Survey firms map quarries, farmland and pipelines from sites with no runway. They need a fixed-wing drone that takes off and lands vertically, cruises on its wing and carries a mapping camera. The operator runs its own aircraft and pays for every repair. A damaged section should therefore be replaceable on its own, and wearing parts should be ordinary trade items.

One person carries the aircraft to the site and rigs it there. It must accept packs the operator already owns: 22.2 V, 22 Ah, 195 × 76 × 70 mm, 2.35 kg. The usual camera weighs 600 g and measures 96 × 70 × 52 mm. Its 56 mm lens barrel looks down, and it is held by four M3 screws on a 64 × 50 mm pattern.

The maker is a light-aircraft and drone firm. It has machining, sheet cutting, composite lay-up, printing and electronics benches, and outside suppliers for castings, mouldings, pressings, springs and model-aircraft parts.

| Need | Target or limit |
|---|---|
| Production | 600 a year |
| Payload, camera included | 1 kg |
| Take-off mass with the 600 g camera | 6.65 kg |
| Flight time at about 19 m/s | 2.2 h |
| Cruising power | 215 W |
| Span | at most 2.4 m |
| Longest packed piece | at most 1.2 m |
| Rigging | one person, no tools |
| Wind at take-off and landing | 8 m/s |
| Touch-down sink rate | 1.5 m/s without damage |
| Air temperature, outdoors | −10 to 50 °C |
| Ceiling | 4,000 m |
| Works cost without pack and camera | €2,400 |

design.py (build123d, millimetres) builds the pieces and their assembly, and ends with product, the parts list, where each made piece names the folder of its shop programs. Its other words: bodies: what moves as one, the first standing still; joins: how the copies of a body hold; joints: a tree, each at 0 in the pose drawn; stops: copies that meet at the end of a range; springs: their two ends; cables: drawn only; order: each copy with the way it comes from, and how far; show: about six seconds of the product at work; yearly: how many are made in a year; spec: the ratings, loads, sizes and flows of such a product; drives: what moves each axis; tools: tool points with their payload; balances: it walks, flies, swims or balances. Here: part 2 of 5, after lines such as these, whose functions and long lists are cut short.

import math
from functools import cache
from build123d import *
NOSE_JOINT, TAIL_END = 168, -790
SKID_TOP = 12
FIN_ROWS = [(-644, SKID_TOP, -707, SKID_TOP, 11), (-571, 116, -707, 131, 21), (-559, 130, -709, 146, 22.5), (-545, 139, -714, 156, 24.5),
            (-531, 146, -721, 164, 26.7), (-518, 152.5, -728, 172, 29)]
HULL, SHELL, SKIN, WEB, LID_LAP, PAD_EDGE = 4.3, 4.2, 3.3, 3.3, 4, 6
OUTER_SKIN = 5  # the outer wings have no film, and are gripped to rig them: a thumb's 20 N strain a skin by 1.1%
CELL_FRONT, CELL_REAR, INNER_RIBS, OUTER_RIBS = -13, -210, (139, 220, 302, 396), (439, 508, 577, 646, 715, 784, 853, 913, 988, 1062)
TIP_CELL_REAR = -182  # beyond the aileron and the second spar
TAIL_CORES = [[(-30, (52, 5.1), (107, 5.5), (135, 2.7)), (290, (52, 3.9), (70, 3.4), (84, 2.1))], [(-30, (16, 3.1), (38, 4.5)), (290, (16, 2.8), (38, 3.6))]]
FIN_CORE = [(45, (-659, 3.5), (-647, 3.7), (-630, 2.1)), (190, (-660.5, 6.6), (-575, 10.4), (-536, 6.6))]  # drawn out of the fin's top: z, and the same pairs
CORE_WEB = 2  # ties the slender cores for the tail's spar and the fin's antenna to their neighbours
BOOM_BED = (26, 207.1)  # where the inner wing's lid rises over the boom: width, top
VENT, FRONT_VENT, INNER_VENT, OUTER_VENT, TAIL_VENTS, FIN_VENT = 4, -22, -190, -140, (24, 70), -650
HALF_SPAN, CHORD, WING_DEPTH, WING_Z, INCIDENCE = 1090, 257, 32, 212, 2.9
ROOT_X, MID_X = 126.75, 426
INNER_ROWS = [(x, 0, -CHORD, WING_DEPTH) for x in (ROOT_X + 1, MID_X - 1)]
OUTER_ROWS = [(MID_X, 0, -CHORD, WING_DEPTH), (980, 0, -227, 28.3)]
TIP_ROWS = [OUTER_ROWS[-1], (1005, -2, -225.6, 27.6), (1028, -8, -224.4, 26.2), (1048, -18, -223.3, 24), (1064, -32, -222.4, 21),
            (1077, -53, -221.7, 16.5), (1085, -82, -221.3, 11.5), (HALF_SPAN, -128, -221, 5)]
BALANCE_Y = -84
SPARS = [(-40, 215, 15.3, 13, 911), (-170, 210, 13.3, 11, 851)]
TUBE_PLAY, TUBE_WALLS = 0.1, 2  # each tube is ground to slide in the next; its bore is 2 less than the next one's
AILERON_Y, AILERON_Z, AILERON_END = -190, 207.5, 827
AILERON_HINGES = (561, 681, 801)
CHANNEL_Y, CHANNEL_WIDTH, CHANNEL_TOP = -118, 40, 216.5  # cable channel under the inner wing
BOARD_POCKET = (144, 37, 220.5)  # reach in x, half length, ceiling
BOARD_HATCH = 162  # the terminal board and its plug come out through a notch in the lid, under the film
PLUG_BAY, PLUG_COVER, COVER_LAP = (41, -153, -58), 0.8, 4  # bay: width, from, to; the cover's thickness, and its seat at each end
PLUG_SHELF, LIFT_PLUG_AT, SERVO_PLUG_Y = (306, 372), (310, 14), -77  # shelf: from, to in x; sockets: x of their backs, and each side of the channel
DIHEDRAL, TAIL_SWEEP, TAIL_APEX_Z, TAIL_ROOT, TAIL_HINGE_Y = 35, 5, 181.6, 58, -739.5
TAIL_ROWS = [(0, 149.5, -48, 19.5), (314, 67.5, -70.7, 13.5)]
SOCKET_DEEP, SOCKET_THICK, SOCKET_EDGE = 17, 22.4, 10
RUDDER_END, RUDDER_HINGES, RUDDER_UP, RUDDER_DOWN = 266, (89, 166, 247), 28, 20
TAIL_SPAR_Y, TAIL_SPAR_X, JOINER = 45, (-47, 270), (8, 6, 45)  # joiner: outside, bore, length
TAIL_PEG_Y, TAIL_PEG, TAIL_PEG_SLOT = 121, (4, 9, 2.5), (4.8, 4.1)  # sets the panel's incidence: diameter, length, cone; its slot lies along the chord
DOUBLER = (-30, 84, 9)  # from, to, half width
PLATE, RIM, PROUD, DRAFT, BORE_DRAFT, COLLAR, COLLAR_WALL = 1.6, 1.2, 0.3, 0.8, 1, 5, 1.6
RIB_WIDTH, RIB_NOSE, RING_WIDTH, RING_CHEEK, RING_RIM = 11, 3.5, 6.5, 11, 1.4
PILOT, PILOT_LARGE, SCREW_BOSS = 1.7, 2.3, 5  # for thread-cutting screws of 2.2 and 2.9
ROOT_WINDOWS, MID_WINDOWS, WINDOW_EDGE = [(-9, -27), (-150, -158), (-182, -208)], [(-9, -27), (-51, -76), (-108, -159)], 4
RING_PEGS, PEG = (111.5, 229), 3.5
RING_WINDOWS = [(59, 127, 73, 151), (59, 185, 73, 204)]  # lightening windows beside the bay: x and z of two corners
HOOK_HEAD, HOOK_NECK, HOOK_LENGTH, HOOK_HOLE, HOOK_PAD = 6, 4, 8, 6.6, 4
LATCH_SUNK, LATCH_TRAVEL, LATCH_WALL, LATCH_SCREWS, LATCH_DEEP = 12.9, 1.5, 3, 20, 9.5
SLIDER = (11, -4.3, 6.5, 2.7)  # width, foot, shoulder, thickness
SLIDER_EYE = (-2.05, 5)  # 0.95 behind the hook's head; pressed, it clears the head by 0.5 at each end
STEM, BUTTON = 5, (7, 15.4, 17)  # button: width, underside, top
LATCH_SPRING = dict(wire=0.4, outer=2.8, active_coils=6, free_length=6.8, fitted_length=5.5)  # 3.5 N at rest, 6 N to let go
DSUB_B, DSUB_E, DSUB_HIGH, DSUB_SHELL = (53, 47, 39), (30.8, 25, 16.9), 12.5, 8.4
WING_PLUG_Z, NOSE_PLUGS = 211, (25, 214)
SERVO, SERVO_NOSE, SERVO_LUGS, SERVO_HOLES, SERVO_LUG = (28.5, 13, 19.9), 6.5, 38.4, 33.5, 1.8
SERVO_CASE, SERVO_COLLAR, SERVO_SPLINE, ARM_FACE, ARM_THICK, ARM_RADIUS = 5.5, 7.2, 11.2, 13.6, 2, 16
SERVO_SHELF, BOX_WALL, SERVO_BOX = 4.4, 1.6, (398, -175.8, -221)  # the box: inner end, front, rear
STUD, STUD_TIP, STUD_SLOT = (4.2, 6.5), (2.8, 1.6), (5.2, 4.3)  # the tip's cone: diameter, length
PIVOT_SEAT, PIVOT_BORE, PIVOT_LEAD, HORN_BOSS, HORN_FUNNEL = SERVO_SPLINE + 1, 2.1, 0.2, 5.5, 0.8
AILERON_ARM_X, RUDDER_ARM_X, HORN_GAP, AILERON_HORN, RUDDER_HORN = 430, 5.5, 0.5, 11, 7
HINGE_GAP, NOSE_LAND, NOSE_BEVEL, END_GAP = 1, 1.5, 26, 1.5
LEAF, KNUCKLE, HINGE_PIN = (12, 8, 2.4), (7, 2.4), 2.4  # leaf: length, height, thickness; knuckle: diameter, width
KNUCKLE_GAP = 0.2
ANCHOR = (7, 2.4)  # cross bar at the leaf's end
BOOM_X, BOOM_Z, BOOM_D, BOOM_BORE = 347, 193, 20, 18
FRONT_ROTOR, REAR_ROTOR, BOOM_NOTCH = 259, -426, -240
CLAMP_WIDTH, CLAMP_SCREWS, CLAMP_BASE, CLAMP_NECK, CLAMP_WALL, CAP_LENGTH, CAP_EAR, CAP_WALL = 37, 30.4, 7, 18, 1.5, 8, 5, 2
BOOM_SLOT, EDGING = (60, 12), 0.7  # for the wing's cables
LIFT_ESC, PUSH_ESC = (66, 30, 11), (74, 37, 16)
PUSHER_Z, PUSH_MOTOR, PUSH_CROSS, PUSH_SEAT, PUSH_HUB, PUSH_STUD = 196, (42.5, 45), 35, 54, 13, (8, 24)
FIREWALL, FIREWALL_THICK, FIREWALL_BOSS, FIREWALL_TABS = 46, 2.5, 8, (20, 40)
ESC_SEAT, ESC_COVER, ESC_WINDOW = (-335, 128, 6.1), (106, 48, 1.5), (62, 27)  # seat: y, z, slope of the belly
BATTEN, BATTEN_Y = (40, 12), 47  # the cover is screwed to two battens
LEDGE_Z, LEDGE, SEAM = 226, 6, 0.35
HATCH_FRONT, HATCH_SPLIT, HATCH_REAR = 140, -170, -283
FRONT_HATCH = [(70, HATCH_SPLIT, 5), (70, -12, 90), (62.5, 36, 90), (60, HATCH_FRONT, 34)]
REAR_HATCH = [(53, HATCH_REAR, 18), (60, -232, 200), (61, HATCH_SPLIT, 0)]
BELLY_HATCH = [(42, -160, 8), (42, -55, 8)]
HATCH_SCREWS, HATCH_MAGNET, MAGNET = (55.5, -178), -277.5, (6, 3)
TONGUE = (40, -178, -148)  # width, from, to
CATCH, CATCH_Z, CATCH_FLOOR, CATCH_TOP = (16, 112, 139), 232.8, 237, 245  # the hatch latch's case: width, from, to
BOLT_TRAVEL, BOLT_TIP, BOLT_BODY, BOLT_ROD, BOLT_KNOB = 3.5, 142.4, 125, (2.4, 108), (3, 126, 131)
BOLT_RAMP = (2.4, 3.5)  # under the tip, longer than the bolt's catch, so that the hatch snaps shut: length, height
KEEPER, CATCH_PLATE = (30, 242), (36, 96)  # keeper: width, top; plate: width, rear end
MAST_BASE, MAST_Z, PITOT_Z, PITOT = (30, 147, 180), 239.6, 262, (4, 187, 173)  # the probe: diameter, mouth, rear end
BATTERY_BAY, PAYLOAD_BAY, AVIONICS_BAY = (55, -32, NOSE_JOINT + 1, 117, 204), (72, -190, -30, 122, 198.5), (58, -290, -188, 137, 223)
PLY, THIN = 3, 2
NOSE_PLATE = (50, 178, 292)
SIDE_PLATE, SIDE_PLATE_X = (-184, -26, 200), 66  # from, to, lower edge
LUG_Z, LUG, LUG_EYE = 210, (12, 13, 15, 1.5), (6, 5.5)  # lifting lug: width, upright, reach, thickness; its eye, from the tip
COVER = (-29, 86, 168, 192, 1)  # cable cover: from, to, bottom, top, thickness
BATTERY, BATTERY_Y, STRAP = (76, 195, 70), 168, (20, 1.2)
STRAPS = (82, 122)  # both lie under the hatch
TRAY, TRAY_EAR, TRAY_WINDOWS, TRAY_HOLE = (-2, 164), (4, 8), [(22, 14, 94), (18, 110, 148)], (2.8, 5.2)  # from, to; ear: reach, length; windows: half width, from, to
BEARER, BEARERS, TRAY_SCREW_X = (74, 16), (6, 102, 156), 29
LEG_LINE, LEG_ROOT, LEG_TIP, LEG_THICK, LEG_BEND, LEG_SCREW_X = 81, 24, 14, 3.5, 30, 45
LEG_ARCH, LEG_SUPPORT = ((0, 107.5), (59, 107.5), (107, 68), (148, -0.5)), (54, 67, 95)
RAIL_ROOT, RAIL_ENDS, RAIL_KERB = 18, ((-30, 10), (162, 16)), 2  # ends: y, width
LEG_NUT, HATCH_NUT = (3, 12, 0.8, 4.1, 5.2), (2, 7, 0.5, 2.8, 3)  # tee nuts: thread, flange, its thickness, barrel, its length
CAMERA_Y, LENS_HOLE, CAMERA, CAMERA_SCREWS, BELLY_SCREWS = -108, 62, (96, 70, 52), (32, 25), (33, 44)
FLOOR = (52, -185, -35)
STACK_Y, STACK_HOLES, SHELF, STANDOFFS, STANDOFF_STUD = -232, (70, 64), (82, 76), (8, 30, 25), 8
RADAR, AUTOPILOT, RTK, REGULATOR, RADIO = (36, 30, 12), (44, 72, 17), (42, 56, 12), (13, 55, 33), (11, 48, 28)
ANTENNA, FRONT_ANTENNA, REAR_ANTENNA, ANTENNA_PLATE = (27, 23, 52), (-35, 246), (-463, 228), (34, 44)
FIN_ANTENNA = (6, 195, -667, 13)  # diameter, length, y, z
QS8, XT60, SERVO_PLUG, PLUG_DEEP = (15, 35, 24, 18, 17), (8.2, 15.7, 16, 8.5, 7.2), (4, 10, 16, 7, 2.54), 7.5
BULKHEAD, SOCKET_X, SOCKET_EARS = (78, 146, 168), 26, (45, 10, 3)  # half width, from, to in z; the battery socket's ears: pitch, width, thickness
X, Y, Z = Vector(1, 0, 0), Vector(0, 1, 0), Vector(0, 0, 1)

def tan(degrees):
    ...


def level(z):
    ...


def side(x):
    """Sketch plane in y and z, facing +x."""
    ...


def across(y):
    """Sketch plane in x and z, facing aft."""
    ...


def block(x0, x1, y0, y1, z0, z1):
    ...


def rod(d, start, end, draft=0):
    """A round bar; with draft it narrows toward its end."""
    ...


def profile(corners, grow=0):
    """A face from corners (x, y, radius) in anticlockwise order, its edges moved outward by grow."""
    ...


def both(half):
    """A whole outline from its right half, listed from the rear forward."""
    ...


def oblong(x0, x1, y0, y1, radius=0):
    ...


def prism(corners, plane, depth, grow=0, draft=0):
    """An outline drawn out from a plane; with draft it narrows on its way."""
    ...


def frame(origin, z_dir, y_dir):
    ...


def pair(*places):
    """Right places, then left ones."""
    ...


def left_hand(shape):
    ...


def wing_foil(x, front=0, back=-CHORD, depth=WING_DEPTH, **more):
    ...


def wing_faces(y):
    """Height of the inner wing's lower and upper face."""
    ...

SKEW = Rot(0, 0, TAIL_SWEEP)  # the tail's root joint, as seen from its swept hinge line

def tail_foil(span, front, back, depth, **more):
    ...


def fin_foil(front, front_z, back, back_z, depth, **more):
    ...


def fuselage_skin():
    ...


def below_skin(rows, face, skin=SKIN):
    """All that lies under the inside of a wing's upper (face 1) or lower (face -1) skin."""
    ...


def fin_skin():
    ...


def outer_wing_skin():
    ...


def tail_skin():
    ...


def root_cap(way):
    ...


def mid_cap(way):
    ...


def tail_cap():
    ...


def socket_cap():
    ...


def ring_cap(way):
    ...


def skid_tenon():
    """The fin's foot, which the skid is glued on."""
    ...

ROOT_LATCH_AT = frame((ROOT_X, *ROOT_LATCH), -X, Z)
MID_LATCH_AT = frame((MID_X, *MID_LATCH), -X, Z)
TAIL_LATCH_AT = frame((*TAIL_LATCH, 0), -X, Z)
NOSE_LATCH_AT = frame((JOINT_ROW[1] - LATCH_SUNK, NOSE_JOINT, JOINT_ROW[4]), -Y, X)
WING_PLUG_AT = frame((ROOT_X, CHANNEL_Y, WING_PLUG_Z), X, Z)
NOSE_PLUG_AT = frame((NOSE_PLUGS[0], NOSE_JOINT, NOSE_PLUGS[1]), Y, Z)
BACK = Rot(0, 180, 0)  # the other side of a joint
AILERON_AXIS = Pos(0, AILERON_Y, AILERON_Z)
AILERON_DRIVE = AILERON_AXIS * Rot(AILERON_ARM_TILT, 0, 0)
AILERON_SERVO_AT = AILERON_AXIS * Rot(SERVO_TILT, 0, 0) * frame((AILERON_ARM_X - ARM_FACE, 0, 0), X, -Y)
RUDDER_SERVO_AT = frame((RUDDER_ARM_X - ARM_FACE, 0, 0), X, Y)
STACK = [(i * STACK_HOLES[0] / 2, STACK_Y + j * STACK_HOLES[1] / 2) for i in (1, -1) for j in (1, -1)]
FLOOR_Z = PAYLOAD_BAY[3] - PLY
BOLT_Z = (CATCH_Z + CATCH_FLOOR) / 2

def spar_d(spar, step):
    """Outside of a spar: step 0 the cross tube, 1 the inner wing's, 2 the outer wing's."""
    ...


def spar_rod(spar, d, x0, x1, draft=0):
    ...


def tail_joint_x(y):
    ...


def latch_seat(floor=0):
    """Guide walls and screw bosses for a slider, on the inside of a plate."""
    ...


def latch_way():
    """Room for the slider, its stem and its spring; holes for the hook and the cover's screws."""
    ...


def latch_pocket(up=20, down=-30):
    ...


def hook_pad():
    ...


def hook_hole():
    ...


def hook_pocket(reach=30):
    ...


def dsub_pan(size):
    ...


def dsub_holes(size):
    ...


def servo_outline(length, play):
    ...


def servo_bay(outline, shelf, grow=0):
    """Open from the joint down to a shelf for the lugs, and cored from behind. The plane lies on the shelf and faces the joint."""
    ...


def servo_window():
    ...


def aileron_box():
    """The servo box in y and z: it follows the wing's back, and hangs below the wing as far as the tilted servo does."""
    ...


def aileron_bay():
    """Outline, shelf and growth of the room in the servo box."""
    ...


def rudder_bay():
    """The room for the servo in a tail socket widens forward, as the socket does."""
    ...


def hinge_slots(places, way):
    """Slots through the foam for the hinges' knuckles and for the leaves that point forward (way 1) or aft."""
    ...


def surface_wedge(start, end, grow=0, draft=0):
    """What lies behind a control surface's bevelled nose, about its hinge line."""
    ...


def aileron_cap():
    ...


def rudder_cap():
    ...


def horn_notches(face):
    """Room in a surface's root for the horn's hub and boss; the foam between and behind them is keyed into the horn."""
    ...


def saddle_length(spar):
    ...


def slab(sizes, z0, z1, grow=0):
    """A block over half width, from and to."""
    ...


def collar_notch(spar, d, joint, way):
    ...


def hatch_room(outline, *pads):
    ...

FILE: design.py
def make_front_hatch():
    y, z = FRONT_ANTENNA
    width, start, end = CATCH
    wide, long = ANTENNA_PLATE
    with BuildPart() as hatch:
        add(fuselage_skin())
        add(prism(both(FRONT_HATCH), level(LEDGE_Z), 50, -SEAM), mode=Mode.INTERSECT)
        add(hatch_room(both(FRONT_HATCH), slab((wide / 2, y - long / 2, y + long / 2), z, 270), slab((TONGUE[0] / 2, TONGUE[1], TONGUE[2] - 8), 220, 270),
                       slab((CATCH_PLATE[0] / 2, CATCH_PLATE[1], HATCH_FRONT), CATCH_Z, 270)), mode=Mode.SUBTRACT)
        with Locations((0, y, 260)):
            Hole(ANTENNA[0] / 2 + 0.3)
        # Latch: its plate, its case, and the slot for the bolt's rod
        add([slab((CATCH_PLATE[0] / 2, CATCH_PLATE[1], HATCH_FRONT), 220, CATCH_Z), block(-width / 2, width / 2, start, HATCH_FRONT, 220, 260),
             block(-1.6, 1.6, BOLT_ROD[1] - BOLT_TRAVEL - 0.5, start + 1, 220, 260)], mode=Mode.SUBTRACT)
    return hatch.part


def make_rear_hatch():
    x, y = HATCH_SCREWS
    with BuildPart() as hatch:
        add(fuselage_skin())
        add(prism(both(REAR_HATCH), level(LEDGE_Z + PLY), 50, -SEAM), mode=Mode.INTERSECT)
        add(hatch_room(both(REAR_HATCH), *(block(way * (x - 6), way * 70, y - 6, HATCH_SPLIT, 220, 270) for way in (1, -1))), mode=Mode.SUBTRACT)
        with Locations((x, y, 260), (-x, y, 260)):
            Hole(2.4)
    return hatch.part


def belly_screws():
    return [(i * BELLY_SCREWS[0], CAMERA_Y + j * BELLY_SCREWS[1]) for i in (1, -1) for j in (1, -1)]


def camera_screws():
    return [(i * CAMERA_SCREWS[0], CAMERA_Y + j * CAMERA_SCREWS[1]) for i in (1, -1) for j in (1, -1)]


def make_belly_hatch():
    with BuildPart() as hatch:
        add(fuselage_skin())
        add(prism(both(BELLY_HATCH), level(FLOOR_Z - THIN), -30, -SEAM), mode=Mode.INTERSECT)
        with Locations((0, CAMERA_Y, FLOOR_Z)):
            Hole(LENS_HOLE / 2)
        with Locations(*[(x, y, FLOOR_Z) for x, y in belly_screws()]):
            Hole(2.6)
    return hatch.part


def fin_core():
    """The fin's hollow, and the bore in which the rod antenna is bonded."""
    d, _, y, z = FIN_ANTENNA
    (low, *_), (top, (rear, _), *_) = FIN_CORE
    hollow = Solid.make_loft([(level(z) * profile(both([(half, y) for y, half in ribs]))).outer_wire() for z, *ribs in FIN_CORE], True)
    return hollow.fuse(rod(d + 0.1, (0, y, z), (0, y, top)), block(-CORE_WEB / 2, CORE_WEB / 2, y, rear + 3, low, top))


def fin_hull():
    with BuildPart() as fin:
        add([fin_skin(), skid_tenon()])
    return fin.part


def make_fin():
    with BuildPart() as fin:
        add(fin_hull())
        add(fin_core(), mode=Mode.SUBTRACT)
    return fin.part


def wing_cells(rows, step, ribs, lanes, *more, skin=SKIN):
    """Rooms under the upper skin, between the ribs and the webs that carry the spars."""
    webs = [spar[0] + way * (spar_d(spar, step) / 2 + WEB) for spar in SPARS for way in (1, -1)]
    edges = [CELL_FRONT, *webs, CELL_REAR]
    with BuildPart() as cells:
        with BuildSketch(level(180)):
            for lane, reach in enumerate(lanes):
                for start, end in zip(ribs, ribs[1:]):
                    if start < reach:
                        add(profile(oblong(start + WEB / 2, min(end - WEB / 2, reach), edges[2 * lane + 1], edges[2 * lane], 3)))
            for outline in more:
                add(profile(outline))
        extrude(amount=60)
        add(below_skin(rows, 1, skin), mode=Mode.INTERSECT)
    return cells.solids()


def spar_groove(spar, step, start, end):
    r = spar_d(spar, step) / 2
    return prism([(spar[0] - r, 180), (spar[0] + r, 180), (spar[0] + r, spar[1] + r, r), (spar[0] - r, spar[1] + r, r)], side(start), end - start)


def vent_notch(y, start, end, skin=SKIN):
    """Through the ribs' lower edges; the lid closes it to a duct."""
    return block(start, end, y - VENT / 2, y + VENT / 2, 180, wing_faces(y)[0] + skin + VENT)


@cache
def inner_wing_blank():
    box_x, box_front, box_rear = SERVO_BOX
    half = BOARD_POCKET[1]
    with BuildPart() as wing:
        add(Solid.make_loft([wing_foil(*row) for row in INNER_ROWS], True))
        add([root_cap(1).rebate(), mid_cap(-1).rebate()], mode=Mode.SUBTRACT)
        # The tenons are keyed: notches for collars, hook, latch, board and servo box, and none in the thin trailing edge
        add([block(ROOT_X, ROOT_X + RIB_WIDTH, -CHORD - 5, -CHORD * 0.88, 190, 220), block(box_x - 2, MID_X, box_front, box_rear, 180, 250),
             mid_cap(-1).zone & block(box_x, MID_X, -CHORD - 5, box_rear + 1, 190, 220), ROOT_LATCH_AT * hook_pocket(), MID_LATCH_AT * latch_pocket(),
             block(ROOT_X, ROOT_X + RIB_WIDTH, CHANNEL_Y - half, CHANNEL_Y + half, 180, 250),
             *(collar_notch(spar, spar_d(spar, 1), *end) for spar in SPARS for end in ((ROOT_X, 1), (MID_X, -1)))], mode=Mode.SUBTRACT)
        # The boom's groove, which breaks out through the trailing edge
        add(rod(BOOM_D + 0.2, (BOOM_X, 10, BOOM_Z), (BOOM_X, -CHORD - 10, BOOM_Z)), mode=Mode.SUBTRACT)
        with BuildSketch(level(180)):
            with Locations((BOOM_X, -CHORD - 8)):
                Ellipse(BOOM_D / 2, CHORD + 8 + BOOM_NOTCH)
        extrude(amount=50, mode=Mode.SUBTRACT)
    return wing.part


def boom_bed(grow=0):
    """With the shelf for the plugs."""
    (wide, top), (start, end), (_, rear, front) = BOOM_BED, PLUG_SHELF, PLUG_BAY
    bed, rim = block(BOOM_X - wide / 2 - grow, BOOM_X + wide / 2 + grow, 20, -CHORD, 170, top + grow), COVER_LAP + SKIN + grow
    return bed.fuse(block(start - grow, end + grow, rear - rim, front + rim, 170, top + grow))


def plug_bay(lap=0):
    """Its outline about the boom's axis."""
    wide, rear, front = PLUG_BAY
    return oblong(-wide / 2, wide / 2, rear - lap, front + lap, 2)


@cache
def inner_lid_zone():
    outline = oblong(ROOT_X + RIB_WIDTH, MID_X, CELL_REAR - LID_LAP, CELL_FRONT + LID_LAP)
    return below_skin(INNER_ROWS, -1).fuse(boom_bed()) & prism(outline, level(180), 60).cut(mid_cap(-1).zone)


@cache
def make_inner_wing_right():
    reach, half, ceiling = BOARD_POCKET
    box_x, box_front, _ = SERVO_BOX
    with BuildPart() as wing:
        add(inner_wing_blank())
        add([inner_lid_zone(), *wing_cells(INNER_ROWS, 1, INNER_RIBS, (MID_X, MID_X, box_x - 2 - WEB))], mode=Mode.SUBTRACT)
        for spar in SPARS:
            y, long = spar[0], spar_d(spar, 1) / 2 + WEB + 1
            add([spar_groove(spar, 1, ROOT_X, MID_X), block(BOOM_X - CLAMP_NECK / 2, BOOM_X + CLAMP_NECK / 2, y - long, y + long, 180, spar[1] + saddle_length(spar) / 2)], mode=Mode.SUBTRACT)
        # Pocket for the terminal board, notches for the cables, and the way to the servo
        add([block(ROOT_X, reach, CHANNEL_Y - half, CHANNEL_Y + half, 180, ceiling), block(reach, BOOM_X, CHANNEL_Y - CHANNEL_WIDTH / 2, CHANNEL_Y + CHANNEL_WIDTH / 2, 180, CHANNEL_TOP),
             block(INNER_RIBS[2] - WEB, INNER_RIBS[2] + WEB, SERVO_PLUG_Y - SERVO_PLUG[1] / 2, SERVO_PLUG_Y + SERVO_PLUG[1] / 2, 180, CHANNEL_TOP),
             block(box_x - 18, box_x - 6, SPARS[1][0] + 12, SPARS[1][0] - 12, 180, SPARS[1][1] - 4), block(box_x - 8, box_x, box_front - 14, box_front - 30, 180, 208.5),
             block(box_x - 2, MID_X, SPARS[1][0], box_front - 1, 180, SPARS[1][1] + 4)], mode=Mode.SUBTRACT)
        add([vent_notch(y, INNER_RIBS[1] - WEB, INNER_RIBS[2] + WEB) for y in (FRONT_VENT, INNER_VENT)], mode=Mode.SUBTRACT)
    return wing.part


@cache
def make_inner_wing_lid_right():
    with BuildPart() as lid:
        add(inner_wing_blank())
        add(inner_lid_zone(), mode=Mode.INTERSECT)
        with BuildSketch(level(180)):  # the saddles, the plugs and the terminal board pass through
            for spar in SPARS:
                with Locations((BOOM_X, spar[0])):
                    Rectangle(CLAMP_WIDTH + 0.4, saddle_length(spar) + 0.4)
            with Locations((BOOM_X, 0)):
                add(profile(plug_bay()))
            add(profile(oblong(ROOT_X, BOARD_HATCH, CHANNEL_Y - BOARD_POCKET[1], CHANNEL_Y + BOARD_POCKET[1], 4)))
        extrude(amount=40, mode=Mode.SUBTRACT)
        with BuildSketch(level(BOOM_Z + BOOM_D / 2 + PLUG_COVER)):  # the cover's seat
            with Locations((BOOM_X, 0)):
                add(profile(plug_bay(COVER_LAP)))
        extrude(amount=-BOOM_D, mode=Mode.SUBTRACT)
    return lid.part


def make_inner_wing_lid_left():
    return left_hand(make_inner_wing_lid_right())


def make_inner_wing_left():
    return left_hand(make_inner_wing_right())


def aileron_hinges():
    return [Pos(x) * AILERON_AXIS for x in AILERON_HINGES]


CORED_ROWS = [*OUTER_ROWS, *TIP_ROWS[2:6]]

@cache
def outer_lid_zone():
    start, corner, end = MID_X + RIB_WIDTH, OUTER_ROWS[-1][0], OUTER_RIBS[-1] - WEB / 2 + LID_LAP
    rear, front = AILERON_Y + LEAF[0] + 3.4, CELL_FRONT + LID_LAP
    step, tip_rear = AILERON_END + END_GAP + OUTER_SKIN, TIP_CELL_REAR - LID_LAP
    outline = [(start, rear), (step, rear, 3), (step, tip_rear, 6), (end, tip_rear, 6), (end, SPARS[0][0] - 4, 6), (corner + LID_LAP, front, 6), (start, front)]
    return below_skin(CORED_ROWS, -1, OUTER_SKIN) & prism(outline, level(180), 60)


@cache
def make_outer_wing_right():
    corner, (main, second) = OUTER_ROWS[-1][0], SPARS
    bays = [(start + WEB / 2, end - WEB / 2) for start, end in zip(OUTER_RIBS, OUTER_RIBS[1:])]
    (last, end), slope = bays[-1], (main[0] - 8 - CELL_FRONT) / (bays[-1][1] - corner)
    # Past the end of each spar its web is left out; the last cell follows the tip's leading edge
    past_spars = [*(oblong(*bay, TIP_CELL_REAR, second[0] + 20, 3) for bay in bays if bay[0] > second[4]), oblong(*bays[-2], main[0] - 14, CELL_FRONT, 3),
                  [(last, main[0] - 14), (end, main[0] - 14), (end, main[0] - 8, 3), (last, CELL_FRONT + slope * (last - corner), 3)]]
    with BuildPart() as wing:
        add(outer_wing_skin())
        add([mid_cap(1).rebate(), block(MID_X - 1, AILERON_END + END_GAP, AILERON_Y + HINGE_GAP, -CHORD - 5, 180, 250)], mode=Mode.SUBTRACT)
        add([block(MID_X, MID_X + RIB_WIDTH + 1.5, AILERON_Y, AILERON_Y + 5, 180, 250), MID_LATCH_AT * hook_pocket(), *hinge_slots(aileron_hinges(), 1),
             *(collar_notch(spar, spar_d(spar, 2), MID_X, 1) for spar in SPARS)], mode=Mode.SUBTRACT)
        add(outer_lid_zone(), mode=Mode.SUBTRACT)
        add(wing_cells(CORED_ROWS, 2, OUTER_RIBS, (OUTER_RIBS[-3], HALF_SPAN), *past_spars, skin=OUTER_SKIN), mode=Mode.SUBTRACT)
        add([spar_groove(spar, 2, MID_X, spar[4]) for spar in SPARS], mode=Mode.SUBTRACT)
        # The front rooms vent into the tip, and the tip and the middle rooms through the rear window of the rib
        add([vent_notch(FRONT_VENT, OUTER_RIBS[1] - WEB, OUTER_RIBS[-3] + WEB, OUTER_SKIN), vent_notch(OUTER_VENT, MID_X, OUTER_RIBS[-2] + WEB, OUTER_SKIN)], mode=Mode.SUBTRACT)
    return wing.part


@cache
def make_outer_wing_lid_right():
    with BuildPart() as lid:
        add(outer_wing_skin())
        add(outer_lid_zone(), mode=Mode.INTERSECT)
    return lid.part


def make_outer_wing_lid_left():
    return left_hand(make_outer_wing_lid_right())


def make_outer_wing_left():
    return left_hand(make_outer_wing_right())


@cache
def make_aileron_right():
    face = AILERON_ARM_X + HORN_GAP
    with BuildPart() as aileron:
        add(Solid.make_loft([wing_foil(*row) for row in OUTER_ROWS], True))
        add(AILERON_AXIS * surface_wedge(face + 1, AILERON_END), mode=Mode.INTERSECT)
        add(aileron_cap().rebate(), mode=Mode.SUBTRACT)
        add([aileron_cap().zone & block(face, face + AILERON_HORN, -CHORD - 5, 18 - CHORD, 180, 220), *placed(AILERON_AXIS, horn_notches(face)),
             *hinge_slots(aileron_hinges(), -1)], mode=Mode.SUBTRACT)
    return aileron.part


def make_aileron_left():
    return left_hand(make_aileron_right())


def rudder_hinges():
    return [Pos(x) for x in RUDDER_HINGES]


def tail_spar_rod(d, x0, x1, draft=0):
    return rod(d, (x0, TAIL_SPAR_Y, 0), (x1, TAIL_SPAR_Y, 0), draft)


def tail_cores():
    section = lambda x, *ribs: (side(x) * profile([*((y, -half) for y, half in ribs), *ribs[::-1]])).outer_wire()
    start, end = TAIL_CORES[0][0][0], TAIL_SPAR_X[1]
    bore = tail_spar_rod(JOINER[1], start, end).fuse(block(start, end, TAIL_SPAR_Y, TAIL_CORES[0][0][1][0] + 1, -CORE_WEB / 2, CORE_WEB / 2))
    return [*(Solid.make_loft([section(*row) for row in rows], True) for rows in TAIL_CORES), bore]


def tail_panel_hull():
    with BuildPart() as panel:
        add(tail_skin())
        add(tail_cap().rebate(), mode=Mode.SUBTRACT)
        add(block(-5, RUDDER_END + 20, HINGE_GAP, -90, -20, 20) & SKEW * block(-5, RUDDER_END + END_GAP, 20, -120, -30, 30), mode=Mode.SUBTRACT)
        add([block(-10, tail_joint_x(TAIL_SPAR_Y) + COLLAR + 0.7, TAIL_SPAR_Y - 7.5, TAIL_SPAR_Y + 7.5, -20, 20),
             block(-1, RUDDER_ARM_X + STUD[1] + 2, 0, 5.5, -20, 20), *hinge_slots(rudder_hinges(), 1)], mode=Mode.SUBTRACT)
    return panel.part


def make_tail_panel():
    """Symmetric in section, so that one piece serves both sides. The spar is bonded into a cored bore."""
    with BuildPart() as panel:
        add(tail_panel_hull())
        add(tail_cores(), mode=Mode.SUBTRACT)
    return panel.part


def make_ruddervator():
    face = RUDDER_ARM_X + HORN_GAP
    with BuildPart() as surface:
        add(Solid.make_loft([tail_foil(*row) for row in TAIL_ROWS], True))
        add(surface_wedge(face + 1, RUDDER_END + 20) & SKEW * block(-5, RUDDER_END, 20, -120, -30, 30), mode=Mode.INTERSECT)
        add(rudder_cap().rebate(), mode=Mode.SUBTRACT)
        add([rudder_cap().zone & block(face, face + RUDDER_HORN, -60, -36, -20, 20), *horn_notches(face),
             *hinge_slots(rudder_hinges(), -1)], mode=Mode.SUBTRACT)
    return surface.part


# ======================================================================== Injection mouldings
def spar_collars(step, joint, way):
    return [spar_rod(spar, spar_d(spar, step) + 2 * COLLAR_WALL, joint + way, joint + way * COLLAR, DRAFT) for spar in SPARS]


def spar_holes(step, joint, way):
    return [spar_rod(spar, spar_d(spar, step) + 0.1, joint - way, joint + way * (COLLAR + 1), -BORE_DRAFT) for spar in SPARS]


def rib_windows(joint, spans):
    """Lightening windows in a rib's plate, which follow the wing's section."""
    def outline(front, rear):
        (front_low, front_high), (rear_low, rear_high) = wing_faces(front), wing_faces(rear)
        return [(rear, rear_low + WINDOW_EDGE, 3), (front, front_low + WINDOW_EDGE, 3), (front, front_high - WINDOW_EDGE, 3), (rear, rear_high - WINDOW_EDGE, 3)]

    return [prism(outline(*span), side(joint - PLATE - 1), 2 * PLATE + 2) for span in spans]


def placed(place, shapes):
    return [place * shape for shape in shapes]


@cache
def make_fuselage_rib_right():
    with BuildPart() as rib:
        add(root_cap(-1).shell())
        add([*spar_collars(0, ROOT_X, -1), ROOT_LATCH_AT * latch_seat(1), WING_PLUG_AT * BACK * dsub_pan(DSUB_B)])
        mark = wing_faces(BALANCE_Y)[0] + 0.2
        add(rod(3.4, (ROOT_X, BALANCE_Y, mark - 0.6), (ROOT_X - RIB_WIDTH, BALANCE_Y, mark - 0.6), DRAFT))  # the balance mark
        add([*spar_holes(0, ROOT_X, -1), *placed(ROOT_LATCH_AT, latch_way()), *placed(WING_PLUG_AT * BACK, dsub_holes(DSUB_B)), *rib_windows(ROOT_X, ROOT_WINDOWS)], mode=Mode.SUBTRACT)
    return rib.part


def make_fuselage_rib_left():
    return left_hand(make_fuselage_rib_right())


@cache
def make_root_rib_right():
    with BuildPart() as rib:
        add(root_cap(1).shell())
        add([*spar_collars(1, ROOT_X, 1), ROOT_LATCH_AT * hook_pad(), WING_PLUG_AT * dsub_pan(DSUB_B)])
        add([*spar_holes(1, ROOT_X, 1), ROOT_LATCH_AT * hook_hole(), *placed(WING_PLUG_AT, dsub_holes(DSUB_B)), *rib_windows(ROOT_X, ROOT_WINDOWS)], mode=Mode.SUBTRACT)
    return rib.part


def make_root_rib_left():
    return left_hand(make_root_rib_right())


@cache
def make_servo_rib_right():
    """The inner wing's outer rib, with the box for the aileron servo."""
    with BuildPart() as rib:
        add(mid_cap(-1).shell())
        add([prism(aileron_box(), side(MID_X), SERVO_BOX[0] - MID_X, draft=0.6), *spar_collars(1, MID_X, -1), MID_LATCH_AT * latch_seat(1)])
        add([*spar_holes(1, MID_X, -1), *placed(MID_LATCH_AT, latch_way()), *servo_bay(*aileron_bay()), *placed(AILERON_SERVO_AT, servo_window())], mode=Mode.SUBTRACT)
        add(rib_windows(MID_X, MID_WINDOWS), mode=Mode.SUBTRACT)
    return rib.part


def make_servo_rib_left():
    return left_hand(make_servo_rib_right())


def arm_relief(x0, x1):
    return rod(9, (x0, 0, 0), (x1, 0, 0), -DRAFT)


@cache
def make_outer_rib_right():
    with BuildPart() as rib:
        add(mid_cap(1).shell())
        add([*spar_collars(2, MID_X, 1), MID_LATCH_AT * hook_pad()])
        add([*spar_holes(2, MID_X, 1), MID_LATCH_AT * hook_hole(), AILERON_AXIS * arm_relief(MID_X - 1, MID_X + RIB_WIDTH + 1)], mode=Mode.SUBTRACT)
        add(rib_windows(MID_X, MID_WINDOWS), mode=Mode.SUBTRACT)
    return rib.part


def make_outer_rib_left():
    return left_hand(make_outer_rib_right())


def horn_holes(face, depth, grow=0, draft=0):
    """The bore for the pivot and the slot for the stud."""
    long, wide = STUD_SLOT
    slot = oblong(-ARM_RADIUS - long / 2, -ARM_RADIUS + long / 2, -wide / 2, wide / 2, wide / 2)
    return [rod(wide + 2 * grow, (face, 0, 0), (face + depth, 0, 0), draft), prism(slot, side(face), depth, grow, draft)]


def horn(cap, axis, face):
    """A cap on a control surface's root, with a hub on the hinge line and a slotted boss on a web. Both holes begin in a funnel."""
    hub, boss = placed(axis, horn_holes(face, HORN_BOSS, RIM + 0.1, DRAFT))
    web = axis * prism(oblong(-ARM_RADIUS - 0.7, -ARM_RADIUS + 0.7, -14, 14), side(face), HORN_BOSS, draft=DRAFT)
    with BuildPart() as part:
        add(cap.outside & cap.zone)
        add(cap.room.cut(web, boss), mode=Mode.SUBTRACT)
        add(hub)
        add(placed(axis, horn_holes(face - 1, AILERON_HORN + 2)), mode=Mode.SUBTRACT)
        add(placed(axis, horn_holes(face - 0.2, HORN_FUNNEL + 0.4, HORN_FUNNEL + 0.2, 45)), mode=Mode.SUBTRACT)
    return part.part


@cache
def make_aileron_horn_right():
    return horn(aileron_cap(), AILERON_DRIVE, AILERON_ARM_X + HORN_GAP)


def make_aileron_horn_left():
    return left_hand(make_aileron_horn_right())


def make_ruddervator_horn():
    return horn(rudder_cap(), Pos(), RUDDER_ARM_X + HORN_GAP)


@cache
def make_tail_socket_right():
    cap, joint = socket_cap(), tail_joint_x(TAIL_SPAR_Y)
    (_, rear, _), _, (_, front, _), _ = servo_outline(SERVO_LUGS, BOX_WALL + 0.4)
    (long, wide), at_peg = TAIL_PEG_SLOT, side(tail_joint_x(TAIL_PEG_Y) + 1)
    slot = oblong(TAIL_PEG_Y - long / 2, TAIL_PEG_Y + long / 2, -wide / 2, wide / 2, wide / 2)
    with BuildPart() as socket:
        add(cap.shell())
        with BuildPart():  # servo box from rim to rim, bosses for joiner and peg, and latch seat, trimmed to the fairing
            add([cap.outside & RUDDER_SERVO_AT * prism(oblong(-20, 20, rear, front), level(ARM_FACE), -ARM_FACE - 14, draft=DRAFT),
                 tail_spar_rod(JOINER[0] + 4, 0, -SOCKET_DEEP - 8, DRAFT), prism(slot, at_peg, -COLLAR - 1, COLLAR_WALL, DRAFT), TAIL_LATCH_AT * latch_seat(-4)])
            add(SKEW * block(-SOCKET_DEEP, -0.5, -60, 160, -20, 20), mode=Mode.INTERSECT)
        add([tail_spar_rod(JOINER[0] + 0.05, joint + 1, -SOCKET_DEEP - 10, -BORE_DRAFT), prism(slot, at_peg, -COLLAR - 2), *placed(TAIL_LATCH_AT, latch_way()),
             *servo_bay(*rudder_bay()), *placed(RUDDER_SERVO_AT, servo_window())], mode=Mode.SUBTRACT)
    return socket.part


def make_tail_socket_left():
    return left_hand(make_tail_socket_right())


def make_tail_rib():
    joint, d = tail_joint_x(TAIL_SPAR_Y), JOINER[1] - TUBE_PLAY
    peg, length, cone = TAIL_PEG
    with BuildPart() as rib:
        add(tail_cap().shell())
        add([tail_spar_rod(d + 2 * COLLAR_WALL, joint + 1, joint + COLLAR, DRAFT), TAIL_LATCH_AT * hook_pad()])
        with Locations(frame((tail_joint_x(TAIL_PEG_Y), TAIL_PEG_Y, 0), -X, Z)):
            add(turned([(0, -1), (peg / 2, -1), (peg / 2, 0), (peg / 2 - (length - cone) * tan(0.6), length - cone), (peg / 4, length), (0, length)]))
        add([tail_spar_rod(d + 0.1, joint - 1, joint + COLLAR + 1, -BORE_DRAFT), TAIL_LATCH_AT * hook_hole(), arm_relief(-2, RIB_WIDTH + 2)], mode=Mode.SUBTRACT)
        add([rod(VENT, (tail_joint_x(y) - 1, y, 0), (tail_joint_x(y) + PLATE + 1, y, 0)) for y in TAIL_VENTS], mode=Mode.SUBTRACT)
    return rib.part


def ring_window():
    """The pack passes through."""
    half, _, _, floor, roof = BATTERY_BAY
    return prism(oblong(-half, half, floor - STRAP[1] - 0.4, roof, 6), across(NOSE_JOINT + 3), 6)


def ring_cuts(way):
    """Both rings are open for the battery and lightened beside it, and their rims are notched for the pitot mast."""
    half = MAST_BASE[0] / 2 + 0.2
    windows = [prism(oblong(*sorted((hand * x0, hand * x1)), z0, z1, 6), across(NOSE_JOINT + 3), 6) for x0, z0, x1, z1 in RING_WINDOWS for hand in (1, -1)]
    return [ring_window(), *windows, prism(oblong(-half, half, MAST_Z - RING_RIM, 250), across(NOSE_JOINT - way), -way * RING_CHEEK, draft=-DRAFT)]


def on_both(place, shapes):
    return [p * shape for p in pair(place) for shape in shapes]


def make_fuselage_ring():
    peg_holes = [rod(PEG + 0.3, (0, NOSE_JOINT + 1, z), (0, NOSE_JOINT - PLATE - 1, z)) for z in RING_PEGS]
    with BuildPart() as ring:
        add([ring_cap(-1).shell(), *on_both(NOSE_LATCH_AT, [latch_seat(1)]), *on_both(NOSE_PLUG_AT * BACK, [dsub_pan(DSUB_E)])])
        add([*on_both(NOSE_LATCH_AT, latch_way()), *on_both(NOSE_PLUG_AT * BACK, dsub_holes(DSUB_E)), *ring_cuts(-1), *peg_holes], mode=Mode.SUBTRACT)
    return ring.part


def make_nose_ring():
    pegs = [rod(PEG, (0, NOSE_JOINT, z), (0, NOSE_JOINT - PEG, z), 2) for z in RING_PEGS]
    with BuildPart() as ring:
        add([ring_cap(1).shell(), *on_both(NOSE_LATCH_AT, [hook_pad()]), *on_both(NOSE_PLUG_AT, [dsub_pan(DSUB_E)]), *pegs])
        add([*on_both(NOSE_LATCH_AT, [hook_hole()]), *on_both(NOSE_PLUG_AT, dsub_holes(DSUB_E)), *ring_cuts(1)], mode=Mode.SUBTRACT)
    return ring.part


def make_latch_slider():
    """About the hook's axis and its own middle plane; drawn as its spring holds it, behind the hook's head."""
    width, foot, shoulder, thick = SLIDER
    wide, under, top = BUTTON
    with BuildPart() as slider:
        with BuildSketch():
            add(profile(both([(width / 2, foot, 0.6), (width / 2, shoulder, 0.6), (STEM / 2, shoulder), (STEM / 2, under)])))
            with Locations((0, sum(SLIDER_EYE) / 2)):
                SlotOverall(SLIDER_EYE[1] - SLIDER_EYE[0], HOOK_HOLE, rotation=90, mode=Mode.SUBTRACT)
        extrude(amount=thick / 2, both=True)
        with BuildSketch():
            add(profile(both([(wide / 2, under, 0.3), (wide / 2, top, 0.8)])))
        extrude(amount=3, both=True)
    return slider.part


def hinge_leaf(way):
    """Half a hinge about its pin, the leaf pointing forward, the knuckle on one side of the middle."""
    length, high, thick = LEAF
    d, wide = KNUCKLE
    with BuildPart() as leaf:
        with BuildSketch(side(-way * thick / 2)):
            add(profile(oblong(d / 2 + 0.3, length, -high / 2, high / 2, 0.6)))
        extrude(amount=way * thick)
        with BuildSketch(side(way * KNUCKLE_GAP / 2)):
            add(profile(oblong(0, d / 2 + 1, -2.5, 2.5)))
        extrude(amount=way * (thick - KNUCKLE_GAP) / 2)
        with BuildSketch(side(way * KNUCKLE_GAP / 2)):
            Circle(d / 2)
        extrude(amount=way * wide)
        with BuildSketch(side(0)):
            add(profile(oblong(length - ANCHOR[1], length, -high / 2, high / 2, 0.6)))
        extrude(amount=ANCHOR[0] / 2, both=True)
    return leaf.part


def make_hinge_pin_leaf():
    with BuildPart() as leaf:
        add(hinge_leaf(-1))
        with BuildSketch(side(-KNUCKLE_GAP / 2)):
            Circle(HINGE_PIN / 2)
        extrude(amount=KNUCKLE[1] + KNUCKLE_GAP)
        chamfer(leaf.faces().filter_by(Axis.X).filter_by_position(Axis.X, KNUCKLE[1], KNUCKLE[1] + 0.2).edges(), 0.3)
    return leaf.part


def make_hinge_eye_leaf():
    with BuildPart() as leaf:
        add(Rot(180, 0, 0) * hinge_leaf(1))
        with Locations(side(KNUCKLE[1] + 1)):
            Hole(HINGE_PIN / 2 + 0.1)
    return leaf.part


def pitot_mast_blank():
    width, start, end = MAST_BASE
    deck, top = MAST_Z + PLATE, PITOT_Z + 4
    section = lambda z, half, y0, y1: (level(z) * profile(oblong(-half, half, y0, y1, half - 0.3))).outer_wire()
    with BuildPart() as mast:
        with BuildSketch(level(MAST_Z)):
            add(profile([(0, start - 1, 10), *both([(width / 2, start + 6, 8), (width / 2, end, 5)])]))
        extrude(amount=PLATE, taper=5)
        # The fin flares into its base
        add(Solid.make_loft([section(deck, 7, start + 2, end - 2), section(deck + 1, 5.3, start + 3.4, end - 3.4), section(deck + 3, 4.4, start + 4.7, end - 4.1),
                             section(top, 3.6, end - 18, end - 5)], True))
        add(Solid.make_loft([section(MAST_Z, 4.6, start + 4, end - 4.4), section(deck + 3, 2.8, start + 6, end - 5.7), section(top - 1.6, 2.1, end - 17, end - 6.6)], True), mode=Mode.SUBTRACT)
    return mast.part


def make_pitot_mast():
    end = MAST_BASE[2]
    with BuildPart() as mast:
        add(pitot_mast_blank())
        add(rod(PITOT[0] + 0.1, (0, end, PITOT_Z), (0, end - 9, PITOT_Z)), mode=Mode.SUBTRACT)
    return mast.part


def make_hatch_latch():
    """The latch's case: a finger well above, the bolt's way below."""
    width, start, end = CATCH
    wide, rear, front = BOLT_KNOB
    wall, outline = 1.5, oblong(-width / 2, width / 2, start, end, 1)
    with BuildPart() as housing:
        add([prism(outline, level(CATCH_FLOOR), CATCH_TOP - CATCH_FLOOR, draft=DRAFT), prism(outline, level(CATCH_FLOOR), CATCH_Z - CATCH_FLOOR, draft=DRAFT)])
        add([prism(outline, level(CATCH_FLOOR + wall), 8, -wall, -DRAFT), prism(outline, level(CATCH_FLOOR), -5, -wall, -DRAFT)], mode=Mode.SUBTRACT)
        add([block(-wide / 2 - 0.2, wide / 2 + 0.2, rear - BOLT_TRAVEL, front + 0.5, CATCH_Z, CATCH_TOP), block(-4.2, 4.2, end - 3, end + 1, CATCH_Z, CATCH_FLOOR),
             block(-BOLT_ROD[0] / 2 - 0.15, BOLT_ROD[0] / 2 + 0.15, start - 1, start + 3, CATCH_Z, CATCH_FLOOR)], mode=Mode.SUBTRACT)
    return housing.part


def make_hatch_bolt():
    width, _, end = CATCH
    wide, rear, front = BOLT_KNOB
    half, shoulder, thick = width / 2 - 1.7, end - 1.5, CATCH_FLOOR - CATCH_Z - 0.3
    (ramp, rise), under = BOLT_RAMP, BOLT_Z - thick / 2
    with BuildPart() as bolt:
        with BuildSketch(level(BOLT_Z)):
            add(profile(both([(half, BOLT_BODY, 0.5), (half, shoulder, 0.5), (4, shoulder), (4, BOLT_TIP)])))
        extrude(amount=thick / 2, both=True)
        with BuildSketch(side(0)):
            Polygon((BOLT_TIP - ramp, under), (BOLT_TIP, under), (BOLT_TIP, under + rise), align=None)
        extrude(amount=half, both=True, mode=Mode.SUBTRACT)
        add(rod(BOLT_ROD[0], (0, BOLT_BODY, BOLT_Z), (0, BOLT_ROD[1], BOLT_Z)))
        add(prism(oblong(-wide / 2, wide / 2, rear, front, 0.8), level(BOLT_Z + thick / 2), CATCH_TOP + 1 - BOLT_Z - thick / 2, draft=DRAFT))
    return bolt.part


def make_pusher_mount():
    """The motor's seat lies on z = 0; bosses and glue tabs reach into the foam."""
    wide, long = FIREWALL_TABS
    with BuildPart() as mount:
        with BuildSketch():
            RectangleRounded(FIREWALL, FIREWALL, 5.5)
            Circle(6, mode=Mode.SUBTRACT)
            with Locations((0, -13)):
                SlotOverall(16, 7, mode=Mode.SUBTRACT)  # phase leads
        extrude(amount=-FIREWALL_THICK)
        with BuildSketch(level(-FIREWALL_THICK)):
            with GridLocations(PUSH_CROSS, PUSH_CROSS, 2, 2):
                Circle(3.2)
        extrude(amount=FIREWALL_THICK - FIREWALL_BOSS, taper=1)
        with BuildSketch(level(-FIREWALL_THICK)):
            with GridLocations(0, FIREWALL - 4.4, 1, 2):
                Rectangle(wide, 2.4)
        extrude(amount=FIREWALL_THICK - long, taper=0.55)
        with GridLocations(PUSH_CROSS, PUSH_CROSS, 2, 2):
            Hole(PILOT_LARGE / 2)
    return mount.part


def make_tail_skid():
    front, _, back, _, depth = FIN_ROWS[0]
    sections = [fin_foil(front - 13, 0, back + 9, 0, depth - 5), fin_foil(front - 5, 4, back + 2, 4, depth - 1), fin_foil(*FIN_ROWS[0], grow=PROUD)]
    slot = lambda z, y0, y1, half: (level(z) * profile(oblong(-half, half, y0, y1, 0.8))).outer_wire()  # cores out both ends
    with BuildPart() as skid:
        add(Solid.make_loft(sections, True))
        add([skid_tenon(), Solid.make_loft([slot(SKID_TOP, back + 6, front - 3, 1.4), slot(3, back + 12, front - 11, 1)], True)], mode=Mode.SUBTRACT)
    return skid.part


def make_controller_cover():
    length, width, thick = ESC_COVER
    with BuildPart() as cover:
        with BuildSketch():
            RectangleRounded(width, length, 4)
            RectangleRounded(ESC_WINDOW[1], ESC_WINDOW[0], 2, mode=Mode.SUBTRACT)
            with GridLocations(0, 2 * BATTEN_Y, 1, 2):
                Circle(1.2, mode=Mode.SUBTRACT)
        extrude(amount=thick)
        with BuildSketch(level(thick)):  # a kerb locates the controller
            RectangleRounded(PUSH_ESC[1] + 3.4, PUSH_ESC[0] + 3.4, 3)
            RectangleRounded(PUSH_ESC[1] + 0.6, PUSH_ESC[0] + 0.6, 1.6, mode=Mode.SUBTRACT)
        extrude(amount=3)
    return cover.part


# ======================================================================== Plywood and plastic sheet, lying on z = 0
def nose_plate_outline(start):
    half, _, end = NOSE_PLATE
    return both([(half, start), (half, end - 30, 30), (18, end, 40)])


def make_nose_plate():
    half, start, end = NOSE_PLATE
    eye = end - 52
    with BuildPart() as plate:
        with BuildSketch():
            add(profile(nose_plate_outline(start)))
            with Locations((0, eye)):
                Circle(28, mode=Mode.SUBTRACT)
                with PolarLocations(38, 10, 18):
                    Circle(5, mode=Mode.SUBTRACT)
            with Locations((0, start + 10)):
                SlotOverall(2 * half - 24, 7, mode=Mode.SUBTRACT)
        extrude(amount=THIN)
    return plate.part


def make_front_hatch_rim():
    with BuildPart() as rim:
        with BuildSketch():
            add(profile(both(FRONT_HATCH)))
            add(profile(oblong(-NOSE_PLUGS[0], NOSE_PLUGS[0], HATCH_FRONT - 2, HATCH_FRONT + 10)))
            add(profile(both(FRONT_HATCH), -LEDGE - 2), mode=Mode.SUBTRACT)
            add(profile(oblong(-80, 80, HATCH_SPLIT - 1, SIDE_PLATE[1] + 1)), mode=Mode.SUBTRACT)
        extrude(amount=PLY)
    return rim.part


def rear_hatch_holes():
    return [(HATCH_SCREWS[0], HATCH_SCREWS[1]), (-HATCH_SCREWS[0], HATCH_SCREWS[1])]


def make_rear_hatch_rim():
    with BuildPart() as rim:
        with BuildSketch():
            add(profile(both(REAR_HATCH)))
            add(profile(both([(46, HATCH_REAR + 11, 7), (49, HATCH_SPLIT + 1)])), mode=Mode.SUBTRACT)
            with Locations((0, HATCH_MAGNET)):
                Circle(MAGNET[0] / 2 + 0.05, mode=Mode.SUBTRACT)
            with Locations(*rear_hatch_holes()):
                Circle(HATCH_NUT[3] / 2 + 0.1, mode=Mode.SUBTRACT)
        extrude(amount=PLY)
    return rim.part


def make_rear_hatch_plate():
    with BuildPart() as plate:
        with BuildSketch():
            add(profile(both(REAR_HATCH), -SEAM))
            with Locations((0, (HATCH_SPLIT + HATCH_REAR) / 2)):
                with GridLocations(48, 18, 2, 5):
                    SlotOverall(44, 14.5, mode=Mode.SUBTRACT)
            with Locations((0, HATCH_MAGNET)):
                Circle(MAGNET[0] / 2 + 0.05, mode=Mode.SUBTRACT)
            with Locations(*rear_hatch_holes()):
                Circle(1.25, mode=Mode.SUBTRACT)
        extrude(amount=PLY)
    return plate.part


def make_hatch_tongue():
    width, start, end = TONGUE
    with BuildPart() as tongue:
        with BuildSketch():
            add(profile(oblong(-width / 2, width / 2, start, end, 4)))
        extrude(amount=THIN)
    return tongue.part


def make_belly_hatch_plate():
    with BuildPart() as plate:
        with BuildSketch():
            add(profile(both(BELLY_HATCH), -SEAM))
            with Locations((0, CAMERA_Y)):
                Circle(LENS_HOLE / 2, mode=Mode.SUBTRACT)
            with Locations(*camera_screws()):
                Circle(3.5, mode=Mode.SUBTRACT)
            with Locations(*belly_screws()):
                Circle(1.25, mode=Mode.SUBTRACT)
        extrude(amount=THIN)
    return plate.part


def make_payload_floor():
    half, start, end = FLOOR
    with BuildPart() as floor:
        with BuildSketch():
            add(profile(oblong(-half, half, start, end, 3)))
            with Locations((0, CAMERA_Y)):
                Circle(LENS_HOLE / 2, mode=Mode.SUBTRACT)
            with Locations(*camera_screws()):
                Circle(1.7, mode=Mode.SUBTRACT)
            with Locations((0, start + 12.5)):
                RectangleRounded(2 * half - 24, 13, 4, mode=Mode.SUBTRACT)
            with Locations((0, end - 11)):
                RectangleRounded(2 * half - 24, 10, 4, mode=Mode.SUBTRACT)
            with Locations((0, CAMERA_Y)):
                with GridLocations(0, 2 * BELLY_SCREWS[1], 1, 2):
                    SlotOverall(2 * BELLY_SCREWS[0] - 16, 14, mode=Mode.SUBTRACT)
                with GridLocations(LENS_HOLE + 20, 0, 2, 1):
                    SlotOverall(2 * CAMERA_SCREWS[1] - 10, 10, rotation=90, mode=Mode.SUBTRACT)
            with Locations(*belly_screws()):
                Circle(HATCH_NUT[3] / 2 + 0.1, mode=Mode.SUBTRACT)
        extrude(amount=PLY)
    return floor.part

def make_avionics_floor():
    half, start, end, _, _ = AVIONICS_BAY
    with BuildPart() as floor:
        with BuildSketch():
            add(profile(oblong(-half, half, start + 2, end - 4, 3)))
            with Locations(*STACK):
                Circle(1.6, mode=Mode.SUBTRACT)
            with Locations((0, STACK_Y + RADAR[1] / 2 - 6)):
                SlotOverall(14, 6, mode=Mode.SUBTRACT)  # the radar's lead
            with Locations((0, start + 22)):
                SlotOverall(52, 16, mode=Mode.SUBTRACT)
            with Locations((0, end - 17)):
                SlotOverall(52, 14, mode=Mode.SUBTRACT)
            with Locations((0, STACK_Y)):
                with GridLocations(72, 0, 2, 1):
                    RectangleRounded(26, 44, 6, mode=Mode.SUBTRACT)
        extrude(amount=THIN)
    return floor.part


def make_shelf():
    """Carries the autopilot on one level and the survey receiver on the next."""
    with BuildPart() as shelf:
        with BuildSketch():
            RectangleRounded(*SHELF, 5)
            with GridLocations(*STACK_HOLES, 2, 2):
                Circle(1.6, mode=Mode.SUBTRACT)
            with GridLocations(62, 0, 2, 1):
                SlotOverall(46, 10, rotation=90, mode=Mode.SUBTRACT)  # leads
            with GridLocations(0, 14, 1, 4):
                SlotOverall(30, 6, mode=Mode.SUBTRACT)
        extrude(amount=THIN)
    return shelf.part


def tray_screws():
    return [(way * TRAY_SCREW_X, y) for y in BEARERS for way in (1, -1)]


def leg_screws():
    return [(way * LEG_SCREW_X, LEG_LINE) for way in (1, -1)]


def make_leg_support():
    """A cross bar over the bow, and two rails; the face grain runs along the rails."""
    half, start, end = LEG_SUPPORT
    (rear, rear_width), (front, front_width) = RAIL_ENDS
    edge = lambda way, y, width, radius: (TRAY_SCREW_X + way * width / 2, y, radius)
    with BuildPart() as support:
        with BuildSketch():
            add(profile(both([edge(-1, start, RAIL_ROOT, 8), edge(-1, rear, rear_width, 2), edge(1, rear, rear_width, 2), edge(1, start, RAIL_ROOT, 0), (half, start, 2),
                              (half, end, 2), edge(1, end, RAIL_ROOT, 0), edge(1, front, front_width, 2), edge(-1, front, front_width, 2), edge(-1, end, RAIL_ROOT, 8)])))
            with Locations(*leg_screws()):
                Circle(LEG_NUT[3] / 2 + 0.1, mode=Mode.SUBTRACT)
            with Locations((0, LEG_LINE)):
                SlotOverall(2 * TRAY_SCREW_X - RAIL_ROOT, 14, mode=Mode.SUBTRACT)
        extrude(amount=2 * PLY)
        with Locations(*tray_screws()):
            Hole(PILOT / 2)
    return support.part


def make_tray_bearer():
    with BuildPart() as bearer:
        with BuildSketch():
            RectangleRounded(*BEARER, 2)
            SlotOverall(2 * TRAY_SCREW_X - BEARER[1], BEARER[1] / 2, mode=Mode.SUBTRACT)
            with GridLocations(2 * TRAY_SCREW_X, 0, 2, 1):
                Circle(TRAY_HOLE[0] / 2, mode=Mode.SUBTRACT)
        extrude(amount=PLY)
    return bearer.part


def make_bulkhead():
    """Drawn in x and z. It spans the bay on a frame's face, and takes the pull on the battery's plug."""
    half, low, high = BULKHEAD
    with BuildPart() as bulkhead:
        with BuildSketch():
            add(profile(oblong(-half, half, low, high, 3)))
            with Locations((SOCKET_X, (low + high) / 2)):
                with GridLocations(SOCKET_EARS[0], 0, 2, 1):
                    Circle(1.6, mode=Mode.SUBTRACT)
            with Locations((-SOCKET_X - 4, (low + high) / 2)):
                SlotOverall(SOCKET_EARS[0], 9, mode=Mode.SUBTRACT)
        extrude(amount=PLY)
    return bulkhead.part


def make_cover_batten():
    with BuildPart() as batten:
        with BuildSketch():
            RectangleRounded(*BATTEN, 1)
            Circle(HATCH_NUT[3] / 2 + 0.1, mode=Mode.SUBTRACT)
        extrude(amount=PLY)
    return batten.part


def make_tail_doubler():
    start, end, half = DOUBLER
    lean = (SOCKET_DEEP + THIN / 2) * tan(TAIL_SWEEP)  # the swept servo and joiner pass it further forward
    with BuildPart() as doubler:
        with BuildSketch():
            add(profile(oblong(-half, half, start, end, 2)))
            add(profile(oblong(-SERVO[1] / 2 - 0.3, SERVO[1] / 2 + 0.3, -SERVO_NOSE + lean - 1, SERVO[0] - SERVO_NOSE + lean + 1, 0.5)), mode=Mode.SUBTRACT)
            with Locations((0, TAIL_SPAR_Y + lean + 0.2)):
                Circle(JOINER[0] / 2 + 0.2, mode=Mode.SUBTRACT)
            with Locations((0, end - 16)):
                SlotOverall(20, 9, rotation=90, mode=Mode.SUBTRACT)
        extrude(amount=THIN)
    return doubler.part


def make_battery_tray():
    """As wide as the pack, so that the straps hold both in line."""
    half, (reach, long), land = BATTERY[0] / 2, TRAY_EAR, STRAP[0] / 2 + 2
    rear, front = STRAPS
    ears = [(rear - land - long, rear - land), (rear + land, front - land), (front + land, front + land + long)]
    edge = [corner for y0, y1 in ears for corner in ((half, y0, 1.6), (half + reach, y0, 2), (half + reach, y1, 2), (half, y1, 1.6))]
    with BuildPart() as tray:
        with BuildSketch():
            add(profile(both([(half, TRAY[0], 4), *edge, (half, TRAY[1], 4)])))
            add([profile(oblong(-wide, wide, start, end, 8)) for wide, start, end in TRAY_WINDOWS], mode=Mode.SUBTRACT)
        extrude(amount=THIN)
        with Locations(*[(x, y, THIN) for x, y in tray_screws()]):
            CounterSinkHole(TRAY_HOLE[0] / 2, TRAY_HOLE[1] / 2, counter_sink_angle=90)
    return tray.part


def make_tube_reinforcement():
    """Drawn in y and z; it ties both cross tubes to the fuselage's side."""
    start, end, low = SIDE_PLATE
    with BuildPart() as plate:
        with BuildSketch():
            add(profile(oblong(start, end, low, LEDGE_Z, 2)))
            for spar in SPARS:
                with Locations(spar[:2]):
                    Circle(spar_d(spar, 0) / 2 + 0.05, mode=Mode.SUBTRACT)
            with Locations((CHANNEL_Y - 1, WING_PLUG_Z + 1)):
                RectangleRounded(DSUB_B[0] + 3, 16, 4, mode=Mode.SUBTRACT)  # the wing's cables and their socket
            with Locations((BALANCE_Y + 21, WING_PLUG_Z + 1)):
                RectangleRounded(18, 14, 4, mode=Mode.SUBTRACT)
        extrude(amount=PLY)
        with Locations((BALANCE_Y, LUG_Z)):
            Hole(1.7)
    return plate.part


def make_latch_cover():
    _, foot, shoulder, _ = SLIDER
    bed = foot - LATCH_SPRING["fitted_length"]
    with BuildPart() as cover:
        with BuildSketch():
            add(profile(both([(3.5, bed - 0.8, 1.5), (LATCH_SCREWS / 2 + 3.3, -3, 2), (LATCH_SCREWS / 2 + 3.3, 3, 2), (7, shoulder + 1.5, 2)])))
            Circle(HOOK_HOLE / 2 + 0.2, mode=Mode.SUBTRACT)
            with GridLocations(LATCH_SCREWS, 0, 2, 1):
                Circle(1.25, mode=Mode.SUBTRACT)
        extrude(amount=THIN)
    return cover.part


def make_antenna_plate():
    with BuildPart() as plate:
        with BuildSketch():
            RectangleRounded(*ANTENNA_PLATE, 4)
            Circle(3.25, mode=Mode.SUBTRACT)  # SMA bulkhead socket
        extrude(amount=THIN)
    return plate.part


def make_hatch_keeper():
    """Drawn in x and z; it stands on the hatch rim, astride the bolt."""
    width, top = KEEPER
    with BuildPart() as keeper:
        with BuildSketch():
            add(profile(oblong(-width / 2, width / 2, LEDGE_Z, top, 1)))
            add(profile(oblong(-4.6, 4.6, LEDGE_Z - 2, CATCH_FLOOR, 0.3)), mode=Mode.SUBTRACT)
        extrude(amount=PLY)
    return keeper.part


def make_hatch_latch_plate():
    with BuildPart() as plate:
        with BuildSketch():
            add(profile(oblong(-CATCH_PLATE[0] / 2, CATCH_PLATE[0] / 2, CATCH_PLATE[1], CATCH[2], 3)))
        extrude(amount=THIN)
    return plate.part


def make_cable_cover():
    start, end, bottom, top, thick = COVER
    with BuildPart() as cover:
        with BuildSketch():
            RectangleRounded(end - start, top - bottom, 4)
        extrude(amount=thick)
    return cover.part


def make_plug_cover():
    """It lies on the boom, and is threaded on the controllers' leads."""
    with BuildPart() as cover:
        with BuildSketch():
            add(profile(plug_bay(COVER_LAP), -0.3))
            with Locations((0, CHANNEL_Y)):
                RectangleRounded(*BOOM_SLOT[::-1], 3, mode=Mode.SUBTRACT)
        extrude(amount=PLUG_COVER)
    return cover.part


# ======================================================================== Metal
def make_lifting_lug():
    """Its bolt lies on the origin along x, the eye reaches toward -x."""
    width, upright, reach, thick = LUG
    top = upright - width / 2 + 2 * thick
    with BuildPart() as lug:
        with BuildSketch(across(width / 2)):
            add(profile([(0, -width / 2), (0, top, 2 * thick), (-reach, top), (-reach, top - thick), (-thick, top - thick, thick), (-thick, -width / 2)]))
        extrude(amount=width)
        fillet(lug.edges().filter_by(Axis.Z).group_by(Axis.X)[0] + lug.edges().filter_by(Axis.X).group_by(Axis.Z)[0], 4)
        with Locations(side(0)):
            Hole(1.7)
        with Locations((LUG_EYE[1] - reach, 0, top)):
            Hole(LUG_EYE[0] / 2, 2 * thick)
    return lug.part
